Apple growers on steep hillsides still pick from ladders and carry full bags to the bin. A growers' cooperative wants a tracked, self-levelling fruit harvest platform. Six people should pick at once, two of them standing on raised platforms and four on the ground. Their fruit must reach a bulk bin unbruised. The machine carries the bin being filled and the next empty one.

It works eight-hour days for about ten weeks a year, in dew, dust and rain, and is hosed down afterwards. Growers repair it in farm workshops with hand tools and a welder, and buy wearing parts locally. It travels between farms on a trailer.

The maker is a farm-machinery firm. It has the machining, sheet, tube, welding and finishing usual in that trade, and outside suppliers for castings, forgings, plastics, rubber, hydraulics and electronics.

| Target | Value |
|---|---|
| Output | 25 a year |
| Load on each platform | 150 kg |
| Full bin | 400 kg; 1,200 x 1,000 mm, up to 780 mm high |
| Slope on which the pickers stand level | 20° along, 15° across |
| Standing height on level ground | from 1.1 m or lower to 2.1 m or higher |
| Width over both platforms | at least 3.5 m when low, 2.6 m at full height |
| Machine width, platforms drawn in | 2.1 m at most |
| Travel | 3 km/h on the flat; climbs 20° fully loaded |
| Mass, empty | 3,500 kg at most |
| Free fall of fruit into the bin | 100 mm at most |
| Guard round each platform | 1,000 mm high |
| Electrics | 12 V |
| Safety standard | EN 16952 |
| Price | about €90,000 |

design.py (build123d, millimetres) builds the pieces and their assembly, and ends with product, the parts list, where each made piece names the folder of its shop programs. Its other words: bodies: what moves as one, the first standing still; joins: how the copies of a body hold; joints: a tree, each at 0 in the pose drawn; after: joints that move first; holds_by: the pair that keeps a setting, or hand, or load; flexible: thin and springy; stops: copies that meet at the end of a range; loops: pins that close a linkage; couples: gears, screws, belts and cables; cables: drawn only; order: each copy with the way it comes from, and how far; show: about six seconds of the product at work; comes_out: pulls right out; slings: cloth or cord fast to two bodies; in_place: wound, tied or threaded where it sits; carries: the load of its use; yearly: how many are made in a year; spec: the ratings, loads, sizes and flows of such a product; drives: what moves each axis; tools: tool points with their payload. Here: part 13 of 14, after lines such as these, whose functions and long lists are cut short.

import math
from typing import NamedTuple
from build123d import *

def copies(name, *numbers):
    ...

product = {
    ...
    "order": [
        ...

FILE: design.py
        {"group": "roll frame", "steps": [
            {"group": "roll weldment", "steps": [
                {"put": ["Roll beam-1"]},
                {"put": ["Roll beam end-1"], "from": [-1, 0, 0], "travel": 30},
                {"put": ["Roll beam end-2"], "from": [1, 0, 0], "travel": 30},
                {"put": ["Roll boss-1", "Roll boss-2"], "from": [1, 0, 0], "travel": 770},
                {"put": ["Pitch ear-1", "Pitch ear-2"], "from": [-1, 0, 0], "travel": 250},
                {"put": ["Ear floor-1"], "from": [-1, 0, 0], "travel": 290},
                {"put": ["Ear roof-1"], "from": [0, 0, 1], "travel": 120},
                {"put": ["Pitch tube-1"], "from": [0, 1, 0], "travel": 210},
                {"put": ["Pitch anchor stub-1", "Pitch anchor stub-2"], "from": [1, 0, 0], "travel": 280},
                {"put": ["Pitch anchor-2", "Pitch anchor-1"], "from": [0, -1, 0], "travel": 110},
                {"put": ["Pitch anchor-3", "Pitch anchor-4"], "from": [0, 1, 0], "travel": 110},
                {"put": ["Hose arm cheek-1", "Hose arm cheek-2"], "from": [0, 0, 1], "travel": 120},
                {"put": ["Hose arm tie-1", "Hose arm tie-2"], "from": [0, 0, 1], "travel": 110},
                {"put": ["Hose arm tie-3"], "from": [-1, 0, 0], "travel": 90},
                {"put": ["Hose arm web-1"], "from": [1, 0, 0], "travel": 490},
                {"put": ["Hose arm web-2"], "from": [1, 0, 0], "travel": 440},
                {"put": ["Roll lug-1", "Roll lug-2"], "from": [0, 0, 1], "travel": 390},
            ]},
            {"put": ["@roll weldment"]},
            {"put": ["Flanged bush 40x46x50-1"], "from": [-1, 0, 0], "travel": 70},
            {"put": ["Flanged bush 40x46x50-2"], "from": [1, 0, 0], "travel": 70},
            {"put": ["Flanged bush 40x46x50-3"], "from": [0, -1, 0], "travel": 70},
            {"put": ["Flanged bush 40x46x50-4"], "from": [0, 1, 0], "travel": 70},
        ]},
        {"put": ["@roll frame"], "from": [0, 0, 1], "travel": 650},
        {"put": ["Roll shaft-1"], "from": [-1, 0, 0], "travel": 830},
        {"put": ["Set screw M10x25-1"], "path": [[0, 0, 35], [0, 320, 0]]},
        {"put": ["Shaft cap-2"], "path": [[12, 0, 0], [0, 200, 0], [0, 0, 620]]},
        {"put": ["Bolt M12x25-2"], "path": [[421, 0, 0], [0, 0, 15], [0, 730, 0]]},
        {"put": ["Radiator-1"], "from": [0, 0, 1], "travel": 100},
        {"put": ["Bolt M8x20-7", "Bolt M8x20-8"], "from": [0, 0, 1], "travel": 590},
        {"put": ["Radiator baffle-1"], "path": [[3, 0, 0], [0, 0, 620]]},
        {"put": ["Baffle seal-1"], "from": [1, 0, 0], "travel": 140},
        {"put": copies("Bolt M6x16", 1, 2, 3, 4), "from": [1, 0, 0], "travel": 150},
        {"put": ["Bolt M8x20-10"], "path": [[0, 0, 30], [200, 0, 0], [0, 0, 560]]},
        {"put": ["Main fuse-1"], "from": [0.2368, 0, 0.9715], "travel": 670},
        {"put": ["Bolt M8x16-1"], "from": [0, 0, 1], "travel": 630},
        {"put": ["Bolt M8x16-2"], "path": [[0, 0, 26], [30, 0, 0], [0, 0, 610]]},
        {"put": ["Bolt M8x20-13"], "path": [[0, 0, 30], [80, 0, 0], [0, 0, 660]]},
        {"put": ["Bolt M8x20-14"], "from": [0, 0, 1], "travel": 360},
        {"put": ["Fuel tank-1", "Fuel tank-2"], "from": [0, 0, 1], "travel": 40},
        {"put": ["Fuel cap-1", "Fuel cap-2"], "from": [0, 0, 1], "travel": 30},
        {"put": ["Fuel outlet-1", "Fuel outlet-2"], "from": [0, 0, 1], "travel": 180},
        {"put": ["Tank strap-1"], "path": [[0, 11, 0], [0, 0, 170]]},
        {"put": ["Tank strap-2"], "path": [[0, -11, 0], [0, 0, 170]]},
        {"put": ["Bolt M8x20-16", "Bolt M8x20-17", "Bolt M8x20-18", "Bolt M8x20-19"], "from": [0, 0, 1], "travel": 190},
        {"put": ["Hood cover-1"], "from": [1, 0, 0], "travel": 1140},
        {"put": ["Hose grommet-1"], "path": [[0, 0, 12], [320, 0, 0]]},
        {"put": ["Hood hatch-1"], "from": [0, 0, 1], "travel": 220},
        {"put": ["Tapping screw 4.8x13-1", "Tapping screw 4.8x13-2", "Tapping screw 4.8x13-3", "Tapping screw 4.8x13-4"], "from": [0, 0, 1], "travel": 230},
        {"put": ["Hood hoop-1"], "from": [0, 0, 1], "travel": 590},
        {"put": copies("Bolt M8x16", 3, 4, 5, 6, 7, 8, 9, 10), "from": [0, 0, 1], "travel": 610},
        {"put": ["Tapping screw 4.8x13-9"], "from": [0, -1, 0], "travel": 80},
        {"put": ["Tapping screw 4.8x13-10", "Tapping screw 4.8x13-11"], "from": [0, 1, 0], "travel": 80},
        {"put": ["Tapping screw 4.8x13-12"], "from": [0, -1, 0], "travel": 80},
        {"put": ["Tapping screw 4.8x13-13", "Tapping screw 4.8x13-14"], "from": [0, 1, 0], "travel": 80},
        {"group": "nose unit", "steps": [
            {"put": ["Hood nose-1"]},
            {"put": copies("Latch keeper", 1, 2), "from": [1, 0, 0], "travel": 30},
            {"put": copies("Cap screw M5x16", 1, 2, 3, 4), "from": [1, 0, 0], "travel": 40},
            {"put": copies("Nut M5", 1, 2, 3, 4), "from": [-1, 0, 0], "travel": 660},
        ]},
        {"put": ["@nose unit"], "from": [1, 0, 0], "travel": 650},
        {"put": ["Latch base-1", "Latch lever-1"], "from": [1, 0, 0], "travel": 30},
        {"put": ["Latch base-2", "Latch lever-2"], "from": [1, 0, 0], "travel": 30},
        {"put": copies("Button screw M5x8", 1, 2, 3, 4), "from": [1, 0, 0], "travel": 30},
        {"group": "door", "steps": [
            {"put": ["Door-1"]},
            {"put": ["Hour meter-1"], "from": [0, -1, 0], "travel": 60},
            {"put": ["Panel nut M52x1.5-1"], "from": [0, 1, 0], "travel": 60},
            {"put": ["Battery isolator-1"], "from": [0, -1, 0], "travel": 60},
            {"put": ["Panel nut M22x1.5-1"], "from": [0, 1, 0], "travel": 60},
            {"put": ["Door catch-1", "Lock plug-1"], "from": [0, -1, 0], "travel": 40},
            {"put": ["Panel nut M19x1-1"], "from": [0, 1, 0], "travel": 40},
            {"put": ["Door cam-1"], "from": [0, 1, 0], "travel": 30},
            {"put": ["Button screw M5x8-5"], "from": [0, 1, 0], "travel": 30},
            {"put": ["Hinge leaf-1", "Hinge flap-1"], "from": [1, 0, 0], "travel": 40},
            {"put": ["Hinge leaf-2", "Hinge flap-2"], "from": [0, 0, 1], "travel": 90},
            {"put": ["Tapping screw 4.8x13-15", "Tapping screw 4.8x13-16", "Tapping screw 4.8x13-17", "Tapping screw 4.8x13-18"], "from": [0, -1, 0], "travel": 40},
        ]},
        {"put": ["@door"], "path": [[8, 0, 0], [0, -460, 0]]},
        {"put": ["Button screw M5x8-6", "Button screw M5x8-7", "Button screw M5x8-8", "Button screw M5x8-9"], "from": [0, -1, 0], "travel": 80},
        {"put": ["Shaft cap-1"], "from": [-1, 0, 0], "travel": 30},
        {"put": ["Bolt M12x25-1"], "from": [-1, 0, 0], "travel": 40},
        {"put": ["Pin 35x71-1"], "from": [-1, 0, 0], "travel": 780},
        {"put": ["Circlip 35-1"], "path": [[7, 0, 0], [0, 30, 0], [0, 0, 580]]},
        {"put": ["Pin 35x71-2"], "from": [-1, 0, 0], "travel": 100},
        {"put": ["Circlip 35-2"], "path": [[7, 0, 0], [0, 0, 110]]},
        {"put": ["Pitch cylinder barrel-2", "Pitch cylinder rod-2"], "from": [-0.9715, 0, 0.2368], "travel": 200},
        {"group": "pitch weldment", "steps": [
            {"put": ["Upright-1"]},
            {"put": ["Frame tie-1"], "from": [0, 1, 0], "travel": 30},
            {"put": ["Upright-2"], "from": [0, 0, 1], "travel": 290},
            {"put": ["Frame tie-2"], "from": [0.342, 0, 0.9397], "travel": 540},
            {"put": ["Frame tie-3"], "from": [0, 0, 1], "travel": 270},
            {"put": ["Valve plate-1"], "from": [0.342, 0, 0.9397], "travel": 410},
            {"put": ["Pitch lug-1", "Pitch lug-2", "Pitch lug-3", "Pitch lug-4"], "from": [0.342, 0, 0.9397], "travel": 100},
            {"put": ["Carrier cylinder lug-1", "Carrier cylinder lug-2", "Carrier cylinder lug-3", "Carrier cylinder lug-4"], "from": [-0.9397, 0, 0.342],
                "travel": 100},
            {"put": ["Carrier pivot lug-1", "Carrier pivot lug-2"], "from": [-0.9397, 0, 0.342], "travel": 170},
            {"put": ["Pitch pivot lug-1", "Pitch pivot lug-2"], "from": [-0.9397, 0, 0.342], "travel": 120},
            {"put": ["Swing anchor-1", "Swing anchor-2"], "from": [-0.9397, 0, 0.342], "travel": 30},
            {"put": ["Lower outrigger-1", "Lower outrigger-2"], "from": [-0.342, 0, -0.9397], "travel": 130},
            {"put": ["Upper outrigger-1"], "from": [0, -1, 0], "travel": 30},
            {"put": ["Upper outrigger-2"], "from": [0, 1, 0], "travel": 30},
            {"put": ["Outrigger web-1", "Outrigger web-2"], "from": [0.9397, 0, -0.342], "travel": 170},
            {"put": ["Outrigger gusset-1", "Outrigger gusset-2"], "from": [-0.9397, 0, 0.342], "travel": 410},
            {"put": ["Upright rib-1", "Upright rib-2"], "from": [0.342, 0, 0.9397], "travel": 800},
        ]},
        {"put": ["@pitch weldment"], "from": [0, 0, 1], "travel": 140},
        {"put": ["Pitch shaft-1"], "from": [0, 1, 0], "travel": 680},
        {"put": ["Set screw M10x25-2", "Set screw M10x25-3"], "from": [-0.342, 0, -0.9397], "travel": 60},
        {"put": ["Shaft cap-3", "Shaft cap-4"], "from": [-0.9397, 0, 0.342], "travel": 90},
        {"put": ["Bolt M12x25-3"], "from": [0, -1, 0], "travel": 420},
        {"put": ["Bolt M12x25-4"], "from": [0, 1, 0], "travel": 420},
        {"put": ["Valve bank-1"], "from": [-0.9397, 0, 0.342], "travel": 30},
        {"put": ["Bolt M8x16-11", "Bolt M8x16-12", "Bolt M8x16-13", "Bolt M8x16-14"], "from": [-0.9397, 0, 0.342], "travel": 140},
        {"put": ["Controller-1"], "from": [1, 0, 0], "travel": 450},
        {"put": ["Inclinometer-1"], "from": [0.342, 0, 0.9397], "travel": 160},
        {"put": ["Cap screw M6x12-1"], "path": [[21.61, 0, -7.87], [37.6, 0, 103.4]]},
        {"put": ["Cap screw M6x12-2"], "path": [[21.61, 0, -7.87], [37.6, 0, 103.4]]},
        {"put": ["Cap screw M6x12-3"], "path": [[21.61, 0, -7.87], [17.1, 0, 47]]},
        {"put": ["Cap screw M6x12-4"], "path": [[21.61, 0, -7.87], [17.1, 0, 47]]},
        {"put": ["Pitch cylinder barrel-1", "Pitch cylinder rod-1"], "path": [[92.29, 0, 50.08], [-38.16, 0, 70.31], [0, -330, 0]]},
        {"put": ["Pin 35x71-3"], "path": [[0, -87, 0], [174.4, 0, 479.2]]},
        {"put": ["Pin 35x71-4"], "path": [[0, 110, 0], [153.9, 0, 422.9]]},
        {"put": ["Circlip 35-3"], "path": [[0, 8, 0], [174.4, 0, 479.2]]},
        {"put": ["Circlip 35-4"], "path": [[0, -8, 0], [-535.6, 0, 195]]},
        {"put": ["Pin 35x71-5"], "path": [[0, 87, 0], [30.8, 0, 84.6]]},
        {"put": ["Pin 35x71-6"], "path": [[0, -87, 0], [30.8, 0, 84.6]]},
        {"put": ["Circlip 35-5"], "path": [[0, -7, 0], [30.8, 0, 84.6]]},
        {"put": ["Circlip 35-6"], "path": [[0, 7, 0], [30.8, 0, 84.6]]},
        {"put": ["Carrier cylinder barrel-1", "Carrier cylinder rod-1"], "from": [-1, 0, 0], "travel": 100},
        {"put": ["Carrier cylinder barrel-2", "Carrier cylinder rod-2"], "from": [-1, 0, 0], "travel": 100},
        {"group": "spine", "steps": [
            {"group": "spine weldment", "steps": [
                {"group": "left spine side", "steps": [
                    {"put": ["Left spine side-1"]},
                    {"put": copies("Nut plate", 2, 4, 6, 8, 10, 12, 14, 16), "from": [0, -1, 0], "travel": 60},
                    {"put": ["Edge wheel boss-2", "Take-up rail-3", "Take-up rail-4"], "from": [0, -1, 0], "travel": 60},
                    {"put": ["Spring seat-2"], "from": [0, -1, 0], "travel": 60},
                    {"put": ["Motor pad-1", "Splice plate-2"], "from": [0, -1, 0], "travel": 40},
                ]},
                {"put": ["@left spine side"]},
                {"put": ["Belt bed-1"], "from": [0, -1, 0], "travel": 60},
                {"group": "right spine side", "steps": [
                    {"put": ["Right spine side-1"]},
                    {"put": copies("Nut plate", 1, 3, 5, 7, 9, 11, 13, 15), "from": [0, 1, 0], "travel": 60},
                    {"put": ["Edge wheel boss-1", "Take-up rail-1", "Take-up rail-2"], "from": [0, 1, 0], "travel": 60},
                    {"put": ["Spring seat-1"], "from": [0, 1, 0], "travel": 60},
                    {"put": ["Bearing pad-1", "Splice plate-1"], "from": [0, 1, 0], "travel": 40},
                ]},
                {"put": ["@right spine side"], "from": [0, -1, 0], "travel": 60},
            ]},
            {"put": ["@spine weldment"]},
            {"group": "drum", "steps": [
                {"put": ["Drum shell-1"]},
                {"put": ["Drum hub-1"], "from": [0, -1, 0], "travel": 50},
                {"put": ["Drum hub-2"], "from": [0, 1, 0], "travel": 50},
            ]},
            {"put": ["@drum"], "from": [0.2368, 0, 0.9715], "travel": 170},
            {"group": "belt motor", "steps": [
                {"put": ["Belt motor-1", "Belt motor shaft-1"]},
                {"put": ["Key-1"], "from": [-0.2368, 0, -0.9715], "travel": 40},
            ]},
            {"put": ["@belt motor"], "from": [0, 1, 0], "travel": 90},
            {"group": "right take-up", "steps": [
                {"put": ["Take-up slide-1"]},
                {"put": ["Gas spring tube-1", "Gas spring rod-1"], "from": [0.9715, 0, -0.2368], "travel": 30},
            ]},
            {"put": ["@right take-up"], "path": [[-29.15, 0, 7.11], [0, 50, 0], [-35.53, 0, -145.73]]},
            {"put": ["Nut M8-1"], "path": [[19.43, 0, -4.74], [0, 40, 0], [-35.53, 0, -145.73]]},
            {"group": "left take-up", "steps": [
                {"put": ["Take-up slide-2"]},
                {"put": ["Gas spring tube-2", "Gas spring rod-2"], "from": [0.9715, 0, -0.2368], "travel": 30},
            ]},
            {"put": ["@left take-up"], "path": [[-29.15, 0, 7.11], [0, -50, 0], [-35.53, 0, -145.73]]},
            {"put": ["Nut M8-2"], "path": [[19.43, 0, -4.74], [0, -40, 0], [-35.53, 0, -145.73]]},
            {"put": ["Edge wheel-3"], "from": [-0.2368, 0, -0.9715], "travel": 150},
            {"put": ["Shoulder screw 16x40-1"], "path": [[0, 65, 0], [-23.7, 0, -97.2]]},
            {"put": ["Edge wheel-4"], "from": [-0.2368, 0, -0.9715], "travel": 150},
            {"put": ["Shoulder screw 16x40-2"], "path": [[0, -65, 0], [-23.7, 0, -97.2]]},
            {"put": ["Edge wheel-1", "Edge wheel-2"], "from": [-0.2368, 0, -0.9715], "travel": 150},
            {"put": ["Wheel spacer-1"], "from": [-0.2368, 0, -0.9715], "travel": 100},
            {"put": ["Take-up axle-1"], "from": [0, 1, 0], "travel": 530},
            {"put": ["Set screw M8x20-1"], "path": [[-87.44, 0, 21.32], [0, 40, 0], [-35.53, 0, -145.73]]},
            {"put": ["Set screw M8x20-2"], "path": [[-87.44, 0, 21.32], [0, -40, 0], [-35.53, 0, -145.73]]},
            {"group": "pan", "steps": [
                {"put": ["Belly pan-1"]},
                {"put": ["Spine nose-1"], "from": [1, 0, 0], "travel": 30},
            ]},
            {"put": ["@pan"], "from": [-0.2368, 0, -0.9715], "travel": 200},
            {"put": copies("Button screw M5x8", 10, 11, 12, 13, 14, 15, 16, 17), "from": [-0.2368, 0, -0.9715], "travel": 70},
            {"group": "take-up pan", "steps": [
                {"group": "take-up pan weldment", "steps": [
                    {"put": ["Take-up pan-1"]},
                    {"put": ["Pan end-1"], "from": [0.3181, 0, 0.948], "travel": 170},
                    {"put": ["Jack lug-3"], "from": [0, -1, 0], "travel": 30},
                    {"put": ["Jack lug-4"], "from": [0, 1, 0], "travel": 30},
                ]},
                {"put": ["@take-up pan weldment"]},
                {"put": ["Take-up shaft-1", "Take-up roller-1"], "from": [0.2368, 0, 0.9715], "travel": 90},
                {"put": ["Jack collar-1"], "from": [0, -1, 0], "travel": 40},
                {"put": ["Jack collar-2"], "from": [0, 1, 0], "travel": 40},
                {"put": ["Cap screw M10x30-7"], "from": [0, -1, 0], "travel": 60},
                {"put": ["Cap screw M10x30-8"], "from": [0, 1, 0], "travel": 60},
                {"put": copies("Nut M8", 5, 6), "from": [-0.9715, 0, 0.2368], "travel": 30},
                {"put": copies("Bolt M8x45", 3, 4), "from": [-0.9715, 0, 0.2368], "travel": 60},
            ]},
            {"put": ["@take-up pan"], "from": [-0.2368, 0, -0.9715], "travel": 60},
            {"put": copies("Button screw M5x8", 18, 19, 20, 21, 22, 23, 24, 25), "from": [-0.2368, 0, -0.9715], "travel": 180},
            {"group": "head", "steps": [
                {"put": ["Head cheek-1"]},
                {"put": ["Head tie-1"], "from": [0, 1, 0], "travel": 30},
                {"put": ["Head cheek-2"], "from": [0, 1, 0], "travel": 30},
                {"put": copies("Jack lug", 1, 2), "from": [-0.9397, 0, 0.342], "travel": 260},
                {"put": ["Bend wheel boss-1", "Bend wheel boss-2"], "from": [0, 1, 0], "travel": 540},
                {"put": copies("Guide seat", 1, 2), "from": [0, -1, 0], "travel": 50},
                {"put": copies("Guide seat", 3, 4), "from": [0, 1, 0], "travel": 50},
                {"put": ["Filler cylinder boss-2"], "from": [0, 1, 0], "travel": 30},
                {"put": ["Saddle-1", "Saddle-2"], "from": [1, 0, 0], "travel": 470},
                {"put": ["Clamp pivot boss-1", "Clamp pivot boss-2"], "from": [0, 0, 1], "travel": 240},
                {"put": ["Clamp cylinder boss-1", "Clamp cylinder boss-2"], "from": [0, 0, 1], "travel": 130},
            ]},
            {"put": ["@head"], "from": [-0.9397, 0, 0.342], "travel": 680},
            {"put": copies("Nut M8", 3, 4), "from": [-0.342, 0, -0.9397], "travel": 200},
            {"put": ["Bolt M8x45-1"], "path": [[34.77, 0, -12.65], [-68.4, 0, -187.9]]},
            {"put": ["Bolt M8x45-2"], "path": [[34.77, 0, -12.65], [-68.4, 0, -187.9]]},
            {"put": ["Head roller shaft-1", "Head roller-1"], "from": [0, 0, 1], "travel": 350},
            {"put": ["Bolt M10x20-25"], "from": [0, -1, 0], "travel": 70},
            {"put": ["Bolt M10x20-26"], "from": [0, 1, 0], "travel": 70},
            {"put": ["Curtain roller shaft-1", "Curtain roller-1"], "from": [0.342, 0, 0.9397], "travel": 260},
            {"put": ["Bolt M10x20-27"], "from": [0, -1, 0], "travel": 70},
            {"put": ["Bolt M10x20-28"], "from": [0, 1, 0], "travel": 70},
            {"put": ["Bend wheel-1", "Bend wheel-2"], "from": [-1, 0, 0], "travel": 360},
            {"put": ["Wheel shield-1", "Wheel shield-2"], "from": [-0.342, 0, -0.9397], "travel": 200},
            {"put": ["Button screw M5x8-26", "Button screw M5x8-27"], "from": [0, -1, 0], "travel": 60},
            {"put": ["Button screw M5x8-28", "Button screw M5x8-29"], "from": [0, 1, 0], "travel": 60},
            {"put": ["Bolt M16x35-17", "Bolt M16x35-18", "Bolt M16x35-19", "Bolt M16x35-20"], "from": [0, -1, 0], "travel": 110},
            {"put": ["Bolt M16x35-21", "Bolt M16x35-22", "Bolt M16x35-23", "Bolt M16x35-24"], "from": [0, 1, 0], "travel": 110},
            {"put": ["Shoulder screw 20x25-1"], "path": [[0, 65, 0], [-28.2, 0, 10.3]]},
            {"put": ["Shoulder screw 20x25-2"], "path": [[0, -65, 0], [-28.2, 0, 10.3]]},
            {"put": ["Drum bearing-1", "Drum bearing ring-1"], "from": [1, 0, 0], "travel": 250},
            {"put": ["Drum stub-1"], "from": [0, -1, 0], "travel": 130},
            {"put": ["Set screw M6x8-1"], "from": [0.2368, 0, 0.9715], "travel": 40},
            {"put": ["Set screw M10x25-4", "Set screw M10x25-5"], "from": [0.2368, 0, 0.9715], "travel": 60},
            {"put": ["Bolt M12x35-13", "Bolt M12x35-14"], "from": [0, 1, 0], "travel": 180},
            {"put": ["Washer M12-1"], "from": [-1, 0, 0], "travel": 60},
            {"put": ["Washer M12-2"], "from": [1, 0, 0], "travel": 60},
            {"put": ["Bolt M12x35-15", "Bolt M12x35-16"], "from": [0, -1, 0], "travel": 70},
            {"put": copies("Bridge", 1, 5), "from": [0.2368, 0, 0.9715], "travel": 170},
            {"group": "rear bridge", "steps": [
                {"put": ["Bridge-2"]},
                {"put": ["Apron rib-1", "Apron rib-2"], "from": [0.0993, 0, 0.9951], "travel": 30},
                {"put": ["Apron tray-1"], "from": [0.0993, 0, 0.9951], "travel": 30},
            ]},
            {"put": ["@rear bridge"], "from": [0.2368, 0, 0.9715], "travel": 60},
            {"group": "middle bridge", "steps": [
                {"put": ["Bridge-3"]},
                {"put": ["Apron rib-3", "Apron rib-4"], "from": [0.0993, 0, 0.9951], "travel": 30},
                {"put": ["Apron tray-2"], "from": [0.0993, 0, 0.9951], "travel": 30},
            ]},
            {"put": ["@middle bridge"], "from": [0.2368, 0, 0.9715], "travel": 60},
            {"group": "front bridge", "steps": [
                {"put": ["Bridge-4"]},
                {"put": ["Apron rib-5", "Apron rib-6"], "from": [0.0993, 0, 0.9951], "travel": 30},
                {"put": ["Apron tray-3"], "from": [0.0993, 0, 0.9951], "travel": 30},
            ]},
            {"put": ["@front bridge"], "from": [0.2368, 0, 0.9715], "travel": 60},
            {"put": copies("Dowel pin 12x24", 1, 2, 3, 4, 5, 6), "from": [0.2368, 0, 0.9715], "travel": 30},
            {"put": copies("Bridge shim", 1, 2, 3, 4, 5, 6, 7, 8, 9, 10), "from": [0, 0, -1], "travel": 60},
            {"put": ["Apron-1", "Apron-2", "Apron-3"], "from": [0.0993, 0, 0.9951], "travel": 270},
            {"put": copies("Bolt M12x35", 17, 19, 21, 23, 25, 27, 29, 31, 33, 35), "from": [0, -1, 0], "travel": 60},
            {"put": copies("Bolt M12x35", 18, 20, 22, 24, 26, 28, 30, 32, 34, 36), "from": [0, 1, 0], "travel": 170},
            {"put": ["Brush bracket-1", "Brush bracket-3", "Brush bracket-5"], "from": [0.2368, 0, 0.9715], "travel": 60},
            {"put": ["Brush bracket-2", "Brush bracket-4", "Brush bracket-6"], "from": [0.2368, 0, 0.9715], "travel": 60},
            {"put": copies("Bolt M12x25", 9, 11, 13, 15, 17, 19), "from": [0, -1, 0], "travel": 40},
            {"put": copies("Bolt M12x25", 10, 12, 14, 16, 18, 20), "from": [0, 1, 0], "travel": 40},
            {"put": ["Spine brush-1", "Spine brush-2", "Spine brush-3"], "from": [0.2368, 0, 0.9715], "travel": 150},
            {"put": ["Bush 12x14x6-1", "Bush 12x14x6-2", "Bush 12x14x6-3"], "from": [0, -1, 0], "travel": 30},
            {"put": ["Brush journal-1", "Brush journal-2", "Brush journal-3"], "from": [0, -1, 0], "travel": 70},
            {"put": ["Gear motor-1", "Gear motor shaft-1"], "from": [0, 1, 0], "travel": 170},
            {"put": ["Gear motor-2", "Gear motor shaft-2"], "from": [0, 1, 0], "travel": 170},
            {"put": ["Gear motor-3", "Gear motor shaft-3"], "from": [0, 1, 0], "travel": 170},
            {"put": copies("Cap screw M6x65", 1, 2, 3, 4, 5, 6), "from": [0, 1, 0], "travel": 100},
            {"put": copies("Set screw M8x12", 4, 5, 6, 7, 8, 9), "from": [0.2368, 0, 0.9715], "travel": 110},
        ]},
        {"put": ["@spine"], "from": [0.2368, 0, 0.9715], "travel": 230},
        {"put": copies("Rope stud", 1, 2), "from": [-0.342, 0, -0.9397], "travel": 40},
        {"put": ["Filler cylinder barrel-1", "Filler cylinder rod-1"], "from": [0, 1, 0], "travel": 110},
        {"put": ["Shoulder screw 20x25-3"], "from": [0, 1, 0], "travel": 130},
        {"put": copies("Rail shim", 1, 2, 3, 4), "from": [0, -1, 0], "travel": 40},
        {"put": copies("Filler guide", 1, 2), "from": [0, -1, 0], "travel": 60},
        {"put": copies("Washer M8", 1, 2, 3, 4), "from": [0, -1, 0], "travel": 30},
        {"put": copies("Bolt M8x45", 5, 6, 7, 8), "from": [0, -1, 0], "travel": 70},
        {"group": "right stage", "steps": [
            {"put": ["Right stage plate-1"]},
            {"group": "right rear stage rail", "steps": [
                {"put": ["Stage rail-1"]},
                {"put": ["Wear strip-1"], "from": [-0.9397, 0, 0.342], "travel": 30},
                {"put": ["Wear strip-2"], "from": [0.9397, 0, -0.342], "travel": 30},
                {"put": copies("Cap screw M5x16", 5, 6), "from": [-0.9397, 0, 0.342], "travel": 30},
                {"put": copies("Cap screw M5x16", 7, 8), "from": [0.9397, 0, -0.342], "travel": 30},
            ]},
            {"put": ["@right rear stage rail"], "from": [0, 1, 0], "travel": 50},
            {"group": "right front stage rail", "steps": [
                {"put": ["Stage rail-2"]},
                {"put": ["Wear strip-3"], "from": [-0.9397, 0, 0.342], "travel": 30},
                {"put": ["Wear strip-4"], "from": [0.9397, 0, -0.342], "travel": 30},
                {"put": copies("Cap screw M5x16", 9, 10), "from": [-0.9397, 0, 0.342], "travel": 30},
                {"put": copies("Cap screw M5x16", 11, 12), "from": [0.9397, 0, -0.342], "travel": 30},
            ]},
            {"put": ["@right front stage rail"], "from": [0, 1, 0], "travel": 50},
            {"put": copies("Bolt M6x16", 9, 10, 11, 12, 13, 14, 15, 16), "from": [0, -1, 0], "travel": 40},
            {"put": ["Rope sheave-1"], "from": [0, 1, 0], "travel": 30},
            {"put": ["Shoulder screw 12x10-1"], "from": [0, 1, 0], "travel": 50},
        ]},
        {"put": ["@right stage"], "from": [-0.342, 0, -0.9397], "travel": 330},
        {"put": copies("Rail shim", 5, 6, 7, 8), "from": [0, 1, 0], "travel": 40},
        {"put": copies("Filler guide", 3, 4), "from": [0, 1, 0], "travel": 60},
        {"put": copies("Washer M8", 5, 6, 7, 8), "from": [0, 1, 0], "travel": 30},
        {"put": copies("Bolt M8x45", 9, 10, 11, 12), "from": [0, 1, 0], "travel": 70},
        {"group": "left stage", "steps": [
            {"group": "left stage plate", "steps": [
                {"put": ["Left stage plate-1"]},
                {"put": ["Filler cylinder boss-1"], "from": [0, 1, 0], "travel": 40},
            ]},
            {"put": ["@left stage plate"]},
            {"group": "left rear stage rail", "steps": [
                {"put": ["Stage rail-3"]},
                {"put": ["Wear strip-5"], "from": [-0.9397, 0, 0.342], "travel": 30},
                {"put": ["Wear strip-6"], "from": [0.9397, 0, -0.342], "travel": 30},
                {"put": copies("Cap screw M5x16", 13, 14), "from": [-0.9397, 0, 0.342], "travel": 30},
                {"put": copies("Cap screw M5x16", 15, 16), "from": [0.9397, 0, -0.342], "travel": 30},
            ]},
            {"put": ["@left rear stage rail"], "from": [0, -1, 0], "travel": 50},
            {"group": "left front stage rail", "steps": [
                {"put": ["Stage rail-4"]},
                {"put": ["Wear strip-7"], "from": [-0.9397, 0, 0.342], "travel": 30},
                {"put": ["Wear strip-8"], "from": [0.9397, 0, -0.342], "travel": 30},
                {"put": copies("Cap screw M5x16", 17, 18), "from": [-0.9397, 0, 0.342], "travel": 30},
                {"put": copies("Cap screw M5x16", 19, 20), "from": [0.9397, 0, -0.342], "travel": 30},
            ]},
            {"put": ["@left front stage rail"], "from": [0, -1, 0], "travel": 50},
            {"put": copies("Bolt M6x16", 17, 18, 19, 20, 21, 22, 23, 24), "from": [0, 1, 0], "travel": 40},
            {"put": ["Rope sheave-2"], "from": [0, -1, 0], "travel": 30},
            {"put": ["Shoulder screw 12x10-2"], "from": [0, -1, 0], "travel": 50},
        ]},
        {"put": ["@left stage"], "from": [-0.342, 0, -0.9397], "travel": 330},
        {"put": ["Shoulder screw 20x25-4"], "path": [[0, -55, 0], [-34.2, 0, -94]]},
        {"group": "filler foot", "steps": [
            {"group": "foot weldment", "steps": [
                {"put": ["Foot cheek-1"]},
                {"put": ["Lower curtain bar-1"], "from": [0, 0, 1], "travel": 120},
                {"put": ["Foot beam-1"], "from": [0, 1, 0], "travel": 30},
                {"put": ["Foot cheek-2"], "from": [0, 1, 0], "travel": 30},
                {"put": ["Bar block-1"], "from": [0, -1, 0], "travel": 30},
                {"put": ["Bar block-2"], "from": [0, 1, 0], "travel": 30},
                {"put": ["Foot tie-1"], "from": [0, 1, 0], "travel": 490},
            ]},
            {"put": ["@foot weldment"]},
            {"put": ["Flanged bush 20x23x10-1"], "from": [0, -1, 0], "travel": 90},
            {"put": ["Foot roller-1"], "from": [1, 0, 0], "travel": 210},
            {"put": ["Foot shaft-1"], "from": [0, 1, 0], "travel": 580},
            {"put": ["Pulley-1"], "from": [0, -1, 0], "travel": 70},
            {"put": ["Set screw M6x8-2"], "path": [[4.1, 0, 11.28], [-357.1, 0, 130]]},
            {"put": ["Flanged bush 20x23x10-2"], "from": [0, -1, 0], "travel": 30},
            {"put": ["Flanged bush 20x23x10-3", "Flanged bush 20x23x10-4"], "from": [0, 1, 0], "travel": 90},
            {"put": ["Filler brush-1"], "from": [-0.9397, 0, 0.342], "travel": 170},
            {"put": ["Foot shaft-2"], "from": [0, -1, 0], "travel": 500},
            {"put": ["Pulley-2"], "from": [0, -1, 0], "travel": 50},
            {"put": ["Set screw M8x12-1"], "from": [0.9397, 0, -0.342], "travel": 60},
            {"put": ["Set screw M8x12-2", "Set screw M8x12-3"], "from": [0.342, 0, 0.9397], "travel": 190},
            {"put": ["Set screw M6x8-3"], "from": [0.342, 0, 0.9397], "travel": 190},
            {"put": ["Brush belt-1"], "in_place": "wound"},
            {"put": ["Guard spacer-1", "Guard spacer-2"], "from": [0, -1, 0], "travel": 40},
            {"put": ["Belt guard-1"], "from": [0, -1, 0], "travel": 40},
            {"put": copies("Bolt M8x45", 17, 18), "from": [0, -1, 0], "travel": 70},
            {"group": "flap", "steps": [
                {"put": ["Level flap-1"]},
                {"put": ["Flap pad-1"], "from": [-0.9397, 0, 0.342], "travel": 160},
            ]},
            {"put": ["@flap"], "from": [-1, 0, 0], "travel": 420},
            {"put": ["Level sensor-1"], "from": [0, -1, 0], "travel": 70},
            {"put": ["Shoulder screw 12x3-1"], "path": [[0, 32, 0], [17.1, 0, 47]]},
            {"put": ["Shoulder screw 12x3-2"], "path": [[0, 25, 0], [0, 0, 310]]},
            {"put": ["Shoulder screw 12x3-3"], "path": [[0, -32, 0], [17.1, 0, 47]]},
            {"put": ["Shoulder screw 12x3-4"], "path": [[0, -25, 0], [0, 0, 310]]},
            {"put": ["Thin nut M10-1", "Thin nut M10-2"], "from": [0, -1, 0], "travel": 60},
            {"put": ["Thin nut M10-3", "Thin nut M10-4"], "from": [0, 1, 0], "travel": 30},
            {"put": copies("Rail shim", 9, 10), "from": [0, -1, 0], "travel": 30},
            {"put": ["Filler bar-1"], "from": [0, -1, 0], "travel": 50},
            {"put": copies("Bolt M8x45", 13, 14), "from": [0, -1, 0], "travel": 70},
            {"put": copies("Rail shim", 11, 12), "from": [0, 1, 0], "travel": 30},
            {"put": ["Filler bar-2"], "from": [0, 1, 0], "travel": 50},
            {"put": copies("Bolt M8x45", 15, 16), "from": [0, 1, 0], "travel": 70},
        ]},
        {"put": ["@filler foot"], "from": [-0.342, 0, -0.9397], "travel": 400},
        {"group": "right rope anchor", "steps": [
            {"put": ["Rope anchor-1"]},
            {"put": ["Rope stud-3"], "from": [-0.342, 0, -0.9397], "travel": 30},
        ]},
        {"put": ["@right rope anchor"], "from": [0.342, 0, 0.9397], "travel": 290},
        {"group": "left rope anchor", "steps": [
            {"put": ["Rope anchor-2"]},
            {"put": ["Rope stud-4"], "from": [-0.342, 0, -0.9397], "travel": 30},
        ]},
        {"put": ["@left rope anchor"], "from": [0.342, 0, 0.9397], "travel": 290},
        {"put": copies("Bolt M8x20", 20, 21), "from": [0.342, 0, 0.9397], "travel": 270},

        {"group": "carrier", "steps": [
            {"group": "carrier weldment", "steps": [
                {"put": ["Carrier cheek-1"]},
                {"put": ["Carrier tie-1"], "from": [0, 1, 0], "travel": 30},
                {"put": ["Carrier cheek-2", "Carrier cheek-3", "Carrier cheek-4"], "from": [0, 1, 0], "travel": 410},
                {"put": ["Carrier sole-1", "Carrier sole-2"], "from": [-0.9397, 0, 0.342], "travel": 1030},
                {"put": ["Link boss-1"], "from": [0, -1, 0], "travel": 80},
                {"put": ["Link boss-2"], "from": [0, 1, 0], "travel": 80},
                {"put": ["Ring plate-1"], "from": [-0.9397, 0, 0.342], "travel": 320},
            ]},
            {"put": ["@carrier weldment"]},
            {"put": ["Bush 25x28x84-1"], "from": [0, -1, 0], "travel": 100},
            {"put": ["Bush 25x28x84-2"], "from": [0, 1, 0], "travel": 100},
            {"put": ["Slew drive-1", "Slew ring-1"], "from": [1, 0, 0], "travel": 1310},
            {"put": copies("Bolt M12x35", 1, 2, 3, 4, 5, 6), "from": [-0.342, 0, -0.9397], "travel": 130},
            {"group": "turntable", "steps": [
                {"put": ["Turntable disc-1"]},
                {"put": ["Fork tie-1"], "from": [-0.9397, 0, 0.342], "travel": 90},
                {"put": ["Fork tie-2"], "from": [1, 0, 0], "travel": 90},
                {"put": ["Fork-1"], "from": [0, -1, 0], "travel": 30},
                {"put": ["Fork-2"], "from": [0, 1, 0], "travel": 30},
                {"put": ["Bin stop-1", "Bin stop-2"], "from": [1, 0, 0], "travel": 120},
            ]},
            {"put": ["@turntable"], "from": [0.342, 0, 0.9397], "travel": 150},
            {"put": copies("Bolt M12x35", 7, 8, 9, 10, 11, 12), "from": [0.342, 0, 0.9397], "travel": 110},
        ]},
        {"put": ["@carrier"], "from": [-1, 0, 0], "travel": 850},
        {"put": ["Carrier pin-1"], "from": [0, -1, 0], "travel": 130},
        {"put": ["Carrier pin-2"], "from": [0, 1, 0], "travel": 130},
        {"put": ["Pin cap-1", "Pin cap-2"], "from": [-0.342, 0, -0.9397], "travel": 280},
        {"put": ["Bolt M10x20-7"], "path": [[0, 31, 0], [-10.3, 0, -28.2]]},
        {"put": ["Bolt M10x20-8"], "path": [[0, -31, 0], [-10.3, 0, -28.2]]},
        {"put": ["Pin 25x58-1"], "path": [[0, 74, 0], [187.94, 0, -68.4], [0, 460, 0]]},
        {"put": ["Pin 25x58-2"], "path": [[0, -74, 0], [-75.18, 0, 27.36], [-256.5, 0, -704.8]]},
        {"put": ["Circlip 25-9"], "path": [[0, -7, 0], [187.94, 0, -68.4], [0, 530, 0]]},
        {"put": ["Circlip 25-10"], "path": [[0, 7, 0], [-75.18, 0, 27.36], [-215.5, 0, -592]]},
        {"put": ["Pin 25x58-3"], "path": [[0, 74, 0], [-109.4, 0, -300.7]]},
        {"put": ["Pin 25x58-4"], "path": [[0, -74, 0], [-109.4, 0, -300.7]]},
        {"put": ["Circlip 25-11"], "from": [0, -1, 0], "travel": 60},
        {"put": ["Circlip 25-12"], "from": [0, 1, 0], "travel": 60},
        {"put": ["Swing cylinder barrel-1", "Swing cylinder rod-1"], "from": [0, -1, 0], "travel": 530},
        {"group": "right lower boom", "steps": [
            {"group": "right post", "steps": [
                {"group": "right post weldment", "steps": [
                    {"put": ["King tube-1"]},
                    {"put": ["Post cheek-1", "Post cheek-2"], "from": [1, 0, 0], "travel": 130},
                    {"put": ["Swing lever-1"], "from": [-1, 0, 0], "travel": 60},
                    {"put": ["Swing lever-2"], "from": [-0.9397, 0, 0.342], "travel": 50},
                ]},
                {"put": ["@right post weldment"]},
                {"put": ["Flanged bush 40x46x50-5"], "from": [-0.342, 0, -0.9397], "travel": 70},
                {"put": ["Flanged bush 40x46x50-6"], "from": [0.342, 0, 0.9397], "travel": 70},
            ]},
            {"put": ["@right post"]},
            {"group": "right lower main link", "steps": [
                {"group": "right lower main link weldment", "steps": [
                    {"put": ["Lower link-1"]},
                    {"put": ["Link boss-3", "Link boss-4"], "from": [0, 1, 0], "travel": 100},
                    {"put": ["Hose guard-1"], "from": [0.4226, 0, -0.9063], "travel": 30},
                    {"put": ["Closing plate-1", "Closing plate-2"], "from": [-0.4226, 0, 0.9063], "travel": 30},
                ]},
                {"put": ["@right lower main link weldment"]},
                {"put": ["Bush 25x28x84-3", "Bush 25x28x84-4"], "from": [0, 1, 0], "travel": 100},
            ]},
            {"put": ["@right lower main link"], "from": [0.9063, 0, 0.4226], "travel": 220},
            {"put": ["Lower lift cylinder barrel-1", "Lower lift cylinder rod-1"], "path": [[54.4, 0, 25.4], [-46.5, 0, 99.7]]},
            {"group": "right lower top link", "steps": [
                {"group": "right lower top link weldment", "steps": [
                    {"put": ["Lower link-2"]},
                    {"put": ["Link boss-5", "Link boss-6"], "from": [0, 1, 0], "travel": 100},
                ]},
                {"put": ["@right lower top link weldment"]},
                {"put": ["Bush 25x28x84-5", "Bush 25x28x84-6"], "from": [0, 1, 0], "travel": 100},
            ]},
            {"put": ["@right lower top link"], "path": [[505.72, 0, 235.82], [-33.8, 0, 72.5]]},
            {"group": "right knuckle", "steps": [
                {"put": ["Knuckle cheek-1"]},
                {"put": ["Knuckle back-1"], "from": [0, 1, 0], "travel": 30},
                {"put": ["Knuckle cheek-2"], "from": [0, 0, 1], "travel": 260},
                {"put": ["Knuckle foot-1"], "from": [0, 0, -1], "travel": 30},
                {"put": ["Knuckle head-1"], "from": [0.342, 0, 0.9397], "travel": 30},
                {"put": ["Strap post-1"], "from": [0.342, 0, 0.9397], "travel": 30},
                {"put": ["Knuckle strap-1"], "from": [0.342, 0, 0.9397], "travel": 30},
            ]},
            {"put": ["@right knuckle"], "from": [1, 0, 0], "travel": 170},
            {"put": ["Link pin-1", "Link pin-2", "Link pin-3", "Link pin-4"], "from": [0, 1, 0], "travel": 130},
            {"put": ["Cap screw M6x12-5", "Cap screw M6x12-6", "Cap screw M6x12-7", "Cap screw M6x12-8"], "from": [0, 1, 0], "travel": 30},
            {"put": ["Pin cap-3"], "from": [0, -1, 0], "travel": 30},
            {"put": ["Pin cap-4"], "from": [0.342, 0, 0.9397], "travel": 110},
            {"put": ["Pin cap-5"], "from": [0, -1, 0], "travel": 30},
            {"put": ["Pin cap-6"], "from": [0, 0, 1], "travel": 110},
            {"put": ["Bolt M10x20-9", "Bolt M10x20-10", "Bolt M10x20-11", "Bolt M10x20-12"], "from": [0, -1, 0], "travel": 40},
            {"put": ["Pin 25x82-1"], "from": [0, -1, 0], "travel": 120},
            {"put": ["Circlip 25-17"], "from": [0, 1, 0], "travel": 30},
            {"put": ["Pin 25x82-3"], "from": [0, -1, 0], "travel": 120},
            {"put": ["Circlip 25-19"], "from": [0, 1, 0], "travel": 30},
        ]},
        {"put": ["@right lower boom"], "from": [0, -1, 0], "travel": 180},
        {"put": ["Swing cylinder barrel-2", "Swing cylinder rod-2"], "from": [-0.0685, 0.9973, 0.0249], "travel": 540},
        {"group": "left lower boom", "steps": [
            {"group": "left post", "steps": [
                {"group": "left post weldment", "steps": [
                    {"put": ["King tube-2"]},
                    {"put": ["Post cheek-3"], "from": [1, 0, 0], "travel": 130},
                    {"put": ["Post cheek-4"], "from": [0, 1, 0], "travel": 70},
                    {"put": ["Swing lever-3", "Swing lever-4"], "from": [-1, 0, 0], "travel": 180},
                ]},
                {"put": ["@left post weldment"]},
                {"put": ["Flanged bush 40x46x50-7"], "from": [-0.342, 0, -0.9397], "travel": 70},
                {"put": ["Flanged bush 40x46x50-8"], "from": [0.342, 0, 0.9397], "travel": 70},
            ]},
            {"put": ["@left post"]},
            {"group": "left lower main link", "steps": [
                {"group": "left lower main link weldment", "steps": [
                    {"put": ["Lower link-3"]},
                    {"put": ["Link boss-7", "Link boss-8"], "from": [-0.6288, 0.7431, 0.2289], "travel": 100},
                    {"put": ["Hose guard-2"], "from": [-0.342, 0, -0.9397], "travel": 30},
                    {"put": ["Closing plate-3", "Closing plate-4"], "from": [0.342, 0, 0.9397], "travel": 30},
                ]},
                {"put": ["@left lower main link weldment"]},
                {"put": ["Bush 25x28x84-7", "Bush 25x28x84-8"], "from": [-0.6288, 0.7431, 0.2289], "travel": 100},
            ]},
            {"put": ["@left lower main link"], "from": [0.6983, 0.6691, -0.2542], "travel": 100},
            {"put": ["Lower lift cylinder barrel-2", "Lower lift cylinder rod-2"], "path": [[41.9, 40.1, -15.3], [37.6, 0, 103.4]]},
            {"group": "left lower top link", "steps": [
                {"group": "left lower top link weldment", "steps": [
                    {"put": ["Lower link-4"]},
                    {"put": ["Link boss-9", "Link boss-10"], "from": [-0.6288, 0.7431, 0.2289], "travel": 100},
                ]},
                {"put": ["@left lower top link weldment"]},
                {"put": ["Bush 25x28x84-9", "Bush 25x28x84-10"], "from": [-0.6288, 0.7431, 0.2289], "travel": 100},
            ]},
            {"put": ["@left lower top link"], "from": [0.342, 0, 0.9397], "travel": 130},
            {"group": "left knuckle", "steps": [
                {"put": ["Knuckle cheek-3"]},
                {"put": ["Knuckle back-2"], "from": [0, 1, 0], "travel": 30},
                {"put": ["Knuckle cheek-4"], "from": [0, 0, 1], "travel": 280},
                {"put": ["Knuckle foot-2"], "from": [-0.342, 0, -0.9397], "travel": 30},
                {"put": ["Knuckle head-2"], "from": [0.342, 0, 0.9397], "travel": 30},
                {"put": ["Strap post-2"], "from": [0.342, 0, 0.9397], "travel": 30},
                {"put": ["Knuckle strap-2"], "from": [0.342, 0, 0.9397], "travel": 30},
            ]},
            {"put": ["@left knuckle"], "from": [0.342, 0, 0.9397], "travel": 290},
            {"put": ["Link pin-5", "Link pin-6", "Link pin-7", "Link pin-8"], "from": [0.6288, -0.7431, -0.2289], "travel": 130},
            {"put": ["Cap screw M6x12-9", "Cap screw M6x12-10", "Cap screw M6x12-11", "Cap screw M6x12-12"], "from": [0.6288, -0.7431, -0.2289], "travel": 30},
            {"put": ["Pin cap-7"], "from": [0, 1, 0], "travel": 750},
            {"put": ["Pin cap-8"], "from": [0, 0, 1], "travel": 130},
            {"put": ["Pin cap-9"], "from": [-0.6288, 0.7431, 0.2289], "travel": 30},
            {"put": ["Pin cap-10"], "from": [0, 0, 1], "travel": 360},
            {"put": ["Bolt M10x20-13", "Bolt M10x20-14", "Bolt M10x20-15", "Bolt M10x20-16"], "from": [-0.6288, 0.7431, 0.2289], "travel": 40},
            {"put": ["Pin 25x82-2"], "from": [-0.6288, 0.7431, 0.2289], "travel": 110},
            {"put": ["Circlip 25-18"], "from": [0.6288, -0.7431, -0.2289], "travel": 30},
            {"put": ["Pin 25x82-4"], "from": [-0.6288, 0.7431, 0.2289], "travel": 110},
            {"put": ["Circlip 25-20"], "from": [0.6288, -0.7431, -0.2289], "travel": 30},
        ]},
        {"put": ["@left lower boom"], "from": [0, 1, 0], "travel": 270},
        {"put": ["King pin-1", "King pin-2"], "from": [0.342, 0, 0.9397], "travel": 420},
        {"put": ["Bolt M8x16-15"], "from": [0.342, 0, 0.9397], "travel": 720},
        {"put": ["Bolt M8x16-16"], "from": [0.342, 0, 0.9397], "travel": 80},
        {"put": ["Shaft cap-5"], "from": [0, -1, 0], "travel": 100},
        {"put": ["Shaft cap-6"], "from": [0, 1, 0], "travel": 220},
        {"put": ["Bolt M12x25-5"], "path": [[-12.65, 0, -34.77], [-103.4, 0, 37.6]]},
        {"put": ["Bolt M12x25-6"], "path": [[-12.65, 0, -34.77], [-144.6, 170.9, 52.6]]},
        {"put": ["Pin 25x58-5"], "path": [[25.31, 0, 69.54], [-75.18, 0, 27.36], [-10.3, 0, -28.2]]},
        {"put": ["Pin 25x58-6"], "path": [[25.31, 0, 69.54], [-75.18, 0, 27.36], [-58.1, 0, -159.7]]},
        {"put": ["Circlip 25-13", "Circlip 25-14"], "from": [-0.342, 0, -0.9397], "travel": 30},
        {"put": ["Pin 25x58-7", "Pin 25x58-8"], "from": [0.342, 0, 0.9397], "travel": 380},
        {"put": ["Circlip 25-15"], "from": [-0.342, 0, -0.9397], "travel": 600},
        {"put": ["Circlip 25-16"], "path": [[-2.39, 0, -6.58], [-65.8, 0, 23.9]]},
        {"group": "right upper boom", "steps": [
            {"group": "right elbow", "steps": [
                {"group": "right elbow weldment", "steps": [
                    {"put": ["King tube-3"]},
                    {"put": ["Elbow web-1"], "from": [0, -1, 0], "travel": 40},
                    {"put": ["Elbow web-2"], "from": [0.342, 0, 0.9397], "travel": 70},
                    {"put": ["Elbow front-1"], "from": [0, -1, 0], "travel": 110},
                    {"put": ["Elbow cheek-1", "Elbow cheek-2"], "from": [-0.9397, 0, 0.342], "travel": 40},
                    {"put": ["Elbow anchor-1"], "from": [0, 0, 1], "travel": 80},
                    {"put": ["Strap post-3"], "from": [0.342, 0, 0.9397], "travel": 30},
                    {"put": ["Elbow strap-1"], "from": [0.342, 0, 0.9397], "travel": 30},
                ]},
                {"put": ["@right elbow weldment"]},
                {"put": ["Flanged bush 40x46x50-9"], "from": [-0.342, 0, -0.9397], "travel": 70},
                {"put": ["Flanged bush 40x46x50-10"], "from": [0.342, 0, 0.9397], "travel": 90},
            ]},
            {"put": ["@right elbow"]},
            {"group": "right upper main link", "steps": [
                {"group": "right upper main link weldment", "steps": [
                    {"put": ["Upper link-1"]},
                    {"put": ["Link boss-11", "Link boss-12"], "from": [0, 1, 0], "travel": 100},
                ]},
                {"put": ["@right upper main link weldment"]},
                {"put": ["Bush 25x28x84-11", "Bush 25x28x84-12"], "from": [0, -1, 0], "travel": 100},
            ]},
            {"put": ["@right upper main link"], "from": [-0.515, 0, 0.8572], "travel": 410},
            {"put": ["Upper lift cylinder barrel-1", "Upper lift cylinder rod-1"], "from": [0, 0, 1], "travel": 640},
            {"group": "right upper top link", "steps": [
                {"group": "right upper top link weldment", "steps": [
                    {"put": ["Upper link-2"]},
                    {"put": ["Link boss-13", "Link boss-14"], "from": [0, 1, 0], "travel": 100},
                ]},
                {"put": ["@right upper top link weldment"]},
                {"put": ["Bush 25x28x84-13", "Bush 25x28x84-14"], "from": [0, -1, 0], "travel": 100},
            ]},
            {"put": ["@right upper top link"], "path": [[-66.95, 0, 111.44], [0, 0, 520]]},
            {"put": ["Link pin-9", "Link pin-10"], "from": [0, 1, 0], "travel": 270},
            {"put": ["Cap screw M6x12-17", "Cap screw M6x12-18"], "from": [0, 1, 0], "travel": 170},
            {"put": ["Pin cap-11"], "from": [-0.9397, 0, 0.342], "travel": 80},
            {"put": ["Pin cap-12"], "from": [0, 0, 1], "travel": 250},
            {"put": ["Bolt M10x20-17", "Bolt M10x20-18"], "from": [0, -1, 0], "travel": 40},
            {"put": ["Pin 25x82-5"], "from": [0, -1, 0], "travel": 120},
            {"put": ["Circlip 25-25"], "from": [0, 1, 0], "travel": 100},
            {"put": ["Pin 25x82-7"], "from": [0, -1, 0], "travel": 110},
            {"put": ["Circlip 25-27"], "from": [0, 1, 0], "travel": 30},
        ]},
        {"put": ["@right upper boom"], "from": [0, -1, 0], "travel": 150},
        {"group": "left upper boom", "steps": [
            {"group": "left elbow", "steps": [
                {"group": "left elbow weldment", "steps": [
                    {"put": ["King tube-4"]},
                    {"put": ["Elbow web-3"], "from": [0, 1, 0], "travel": 40},
                    {"put": ["Elbow web-4"], "from": [0.342, 0, 0.9397], "travel": 70},
                    {"put": ["Elbow cheek-3"], "from": [-0.9397, 0, 0.342], "travel": 40},
                    {"put": ["Elbow front-2"], "from": [0, 1, 0], "travel": 110},
                    {"put": ["Elbow cheek-4"], "from": [-0.9397, 0, 0.342], "travel": 40},
                    {"put": ["Elbow anchor-2"], "from": [0, 0, 1], "travel": 80},
                    {"put": ["Strap post-4"], "from": [0.342, 0, 0.9397], "travel": 30},
                    {"put": ["Elbow strap-2"], "from": [0.342, 0, 0.9397], "travel": 30},
                ]},
                {"put": ["@left elbow weldment"]},
                {"put": ["Flanged bush 40x46x50-11"], "from": [-0.342, 0, -0.9397], "travel": 70},
                {"put": ["Flanged bush 40x46x50-12"], "from": [0.342, 0, 0.9397], "travel": 90},
            ]},
            {"put": ["@left elbow"]},
            {"group": "left upper main link", "steps": [
                {"group": "left upper main link weldment", "steps": [
                    {"put": ["Upper link-3"]},
                    {"put": ["Link boss-15"], "from": [0, 1, 0], "travel": 100},
                    {"put": ["Link boss-16"], "from": [0, -1, 0], "travel": 100},
                ]},
                {"put": ["@left upper main link weldment"]},
                {"put": ["Bush 25x28x84-15", "Bush 25x28x84-16"], "from": [0, -1, 0], "travel": 100},
            ]},
            {"put": ["@left upper main link"], "from": [-0.8829, 0, 0.4695], "travel": 120},
            {"put": ["Upper lift cylinder barrel-2", "Upper lift cylinder rod-2"], "from": [0, 0, 1], "travel": 400},
            {"group": "left upper top link", "steps": [
                {"group": "left upper top link weldment", "steps": [
                    {"put": ["Upper link-4"]},
                    {"put": ["Link boss-17"], "from": [0, 1, 0], "travel": 100},
                    {"put": ["Link boss-18"], "from": [0, -1, 0], "travel": 100},
                ]},
                {"put": ["@left upper top link weldment"]},
                {"put": ["Bush 25x28x84-17", "Bush 25x28x84-18"], "from": [0, -1, 0], "travel": 100},
            ]},
            {"put": ["@left upper top link"], "path": [[-373.49, 0, 198.59], [37.6, 0, 70.6]]},
            {"put": ["Link pin-13", "Link pin-14"], "from": [0, -1, 0], "travel": 270},
            {"put": ["Cap screw M6x12-21", "Cap screw M6x12-22"], "from": [0, -1, 0], "travel": 170},
            {"put": ["Pin cap-15"], "from": [-0.9397, 0, 0.342], "travel": 80},
            {"put": ["Pin cap-16"], "from": [0, 0, 1], "travel": 250},
            {"put": ["Bolt M10x20-21", "Bolt M10x20-22"], "from": [0, 1, 0], "travel": 40},
            {"put": ["Pin 25x82-6"], "from": [0, 1, 0], "travel": 110},
            {"put": ["Circlip 25-26"], "from": [0, -1, 0], "travel": 30},
            {"put": ["Pin 25x82-8"], "from": [0, 1, 0], "travel": 110},
            {"put": ["Circlip 25-28"], "from": [0, -1, 0], "travel": 30},
        ]},
        {"put": ["@left upper boom"], "from": [0, 1, 0], "travel": 180},
        {"put": ["King pin-3", "King pin-4"], "from": [0.342, 0, 0.9397], "travel": 400},
        {"put": ["Bolt M8x16-17"], "from": [0.342, 0, 0.9397], "travel": 30},
        {"put": ["Bolt M8x16-18"], "from": [0.342, 0, 0.9397], "travel": 30},
        {"put": ["Shaft cap-7"], "from": [0, -1, 0], "travel": 250},
        {"put": ["Shaft cap-8"], "from": [-0.342, 0, -0.9397], "travel": 30},
        {"put": ["Bolt M12x25-7"], "path": [[-12.65, 0, -34.77], [0, -90, 0]]},
        {"put": ["Bolt M12x25-8"], "from": [-0.342, 0, -0.9397], "travel": 50},
        {"put": ["Elbow cylinder barrel-1", "Elbow cylinder rod-1"], "path": [[0, -8, 0], [-441.7, 0, 160.7]]},
        {"put": ["Elbow cylinder barrel-2", "Elbow cylinder rod-2"], "from": [-0.9378, -0.0639, 0.3413], "travel": 420},
        {"put": ["Pin 25x105-1", "Pin 25x105-2"], "from": [0.342, 0, 0.9397], "travel": 130},
        {"put": ["Circlip 25-21"], "path": [[-2.39, 0, -6.58], [-582.6, 0, 212.1]]},
        {"put": ["Circlip 25-22"], "from": [-0.342, 0, -0.9397], "travel": 30},
        {"put": ["Pin 25x100-1", "Pin 25x100-2"], "from": [0.342, 0, 0.9397], "travel": 130},
        {"put": ["Circlip 25-23"], "path": [[-2.39, 0, -6.58], [0, -60, 0]]},
        {"put": ["Circlip 25-24"], "path": [[-2.39, 0, -6.58], [122.2, 0, -44.5]]},
        {"group": "right deck", "steps": [
            {"group": "right deck weldment", "steps": [
                {"put": ["Deck floor-1"]},
                {"put": ["Deck rim-1"], "from": [-0.342, 0, -0.9397], "travel": 30},
                {"put": ["Deck sill-1"], "from": [0, 1, 0], "travel": 30},
                {"put": ["Deck joist-1"], "from": [0, 0, -1], "travel": 130},
                {"put": ["Deck joist-2", "Deck joist-3"], "from": [-1, 0, 0], "travel": 620},
                {"put": ["Rear deck post-1"], "from": [0, 0, 1], "travel": 80},
                {"put": ["Front deck post-1"], "from": [0.342, 0, 0.9397], "travel": 80},
                {"put": ["Deck rail-1"], "from": [0, -1, 0], "travel": 410},
                {"put": ["Deck rail-2"], "from": [0.342, 0, 0.9397], "travel": 240},
                {"put": ["Toe board-1"], "from": [0, 1, 0], "travel": 40},
                {"put": ["Deck cheek-1", "Deck cheek-2"], "from": [-0.342, 0, -0.9397], "travel": 70},
                {"put": ["Deck bracket back-1"], "from": [-0.9397, 0, 0.342], "travel": 30},
            ]},
            {"put": ["@right deck weldment"]},
            {"group": "right guard", "steps": [
                {"put": ["Right guard rail-1"]},
                {"put": ["Toe rail-1"], "from": [-0.342, 0, -0.9397], "travel": 30},
                {"put": ["Knee rail-1"], "from": [-0.9397, 0, 0.342], "travel": 1210},
                {"put": ["Toe band-1"], "from": [-0.342, 0, -0.9397], "travel": 30},
                {"put": ["Guard lug-1"], "from": [0.9397, 0, -0.342], "travel": 70},
                {"put": ["Guard lug-2"], "from": [1, 0, 0], "travel": 250},
                {"put": ["Guard lug-3", "Guard lug-4"], "from": [-0.9397, 0, 0.342], "travel": 30},
                {"put": ["Console tray-1"], "from": [0, 0, 1], "travel": 160},
            ]},
            {"put": ["@right guard"], "from": [0, -1, 0], "travel": 360},
            {"put": ["Bolt M10x55-1", "Bolt M10x55-2"], "from": [0.9397, 0, -0.342], "travel": 80},
            {"put": ["Bolt M10x55-3", "Bolt M10x55-4"], "from": [-0.9397, 0, 0.342], "travel": 80},
            {"put": ["Nut M10-1"], "path": [[-15.04, 0, 5.47], [0, -400, 0]]},
            {"put": ["Nut M10-2"], "path": [[-15.04, 0, 5.47], [0, -400, 0]]},
            {"put": ["Nut M10-3"], "path": [[15.04, 0, -5.47], [0, -400, 0]]},
            {"put": ["Nut M10-4"], "path": [[15.04, 0, -5.47], [0, -400, 0]]},
            {"put": ["Console-1"], "from": [0.342, 0, 0.9397], "travel": 190},
            {"put": ["Cap screw M6x12-13", "Cap screw M6x12-14"], "from": [-0.342, 0, -0.9397], "travel": 50},
        ]},
        {"put": ["@right deck"], "from": [0.23684, 0, 0.97155], "travel": 240},
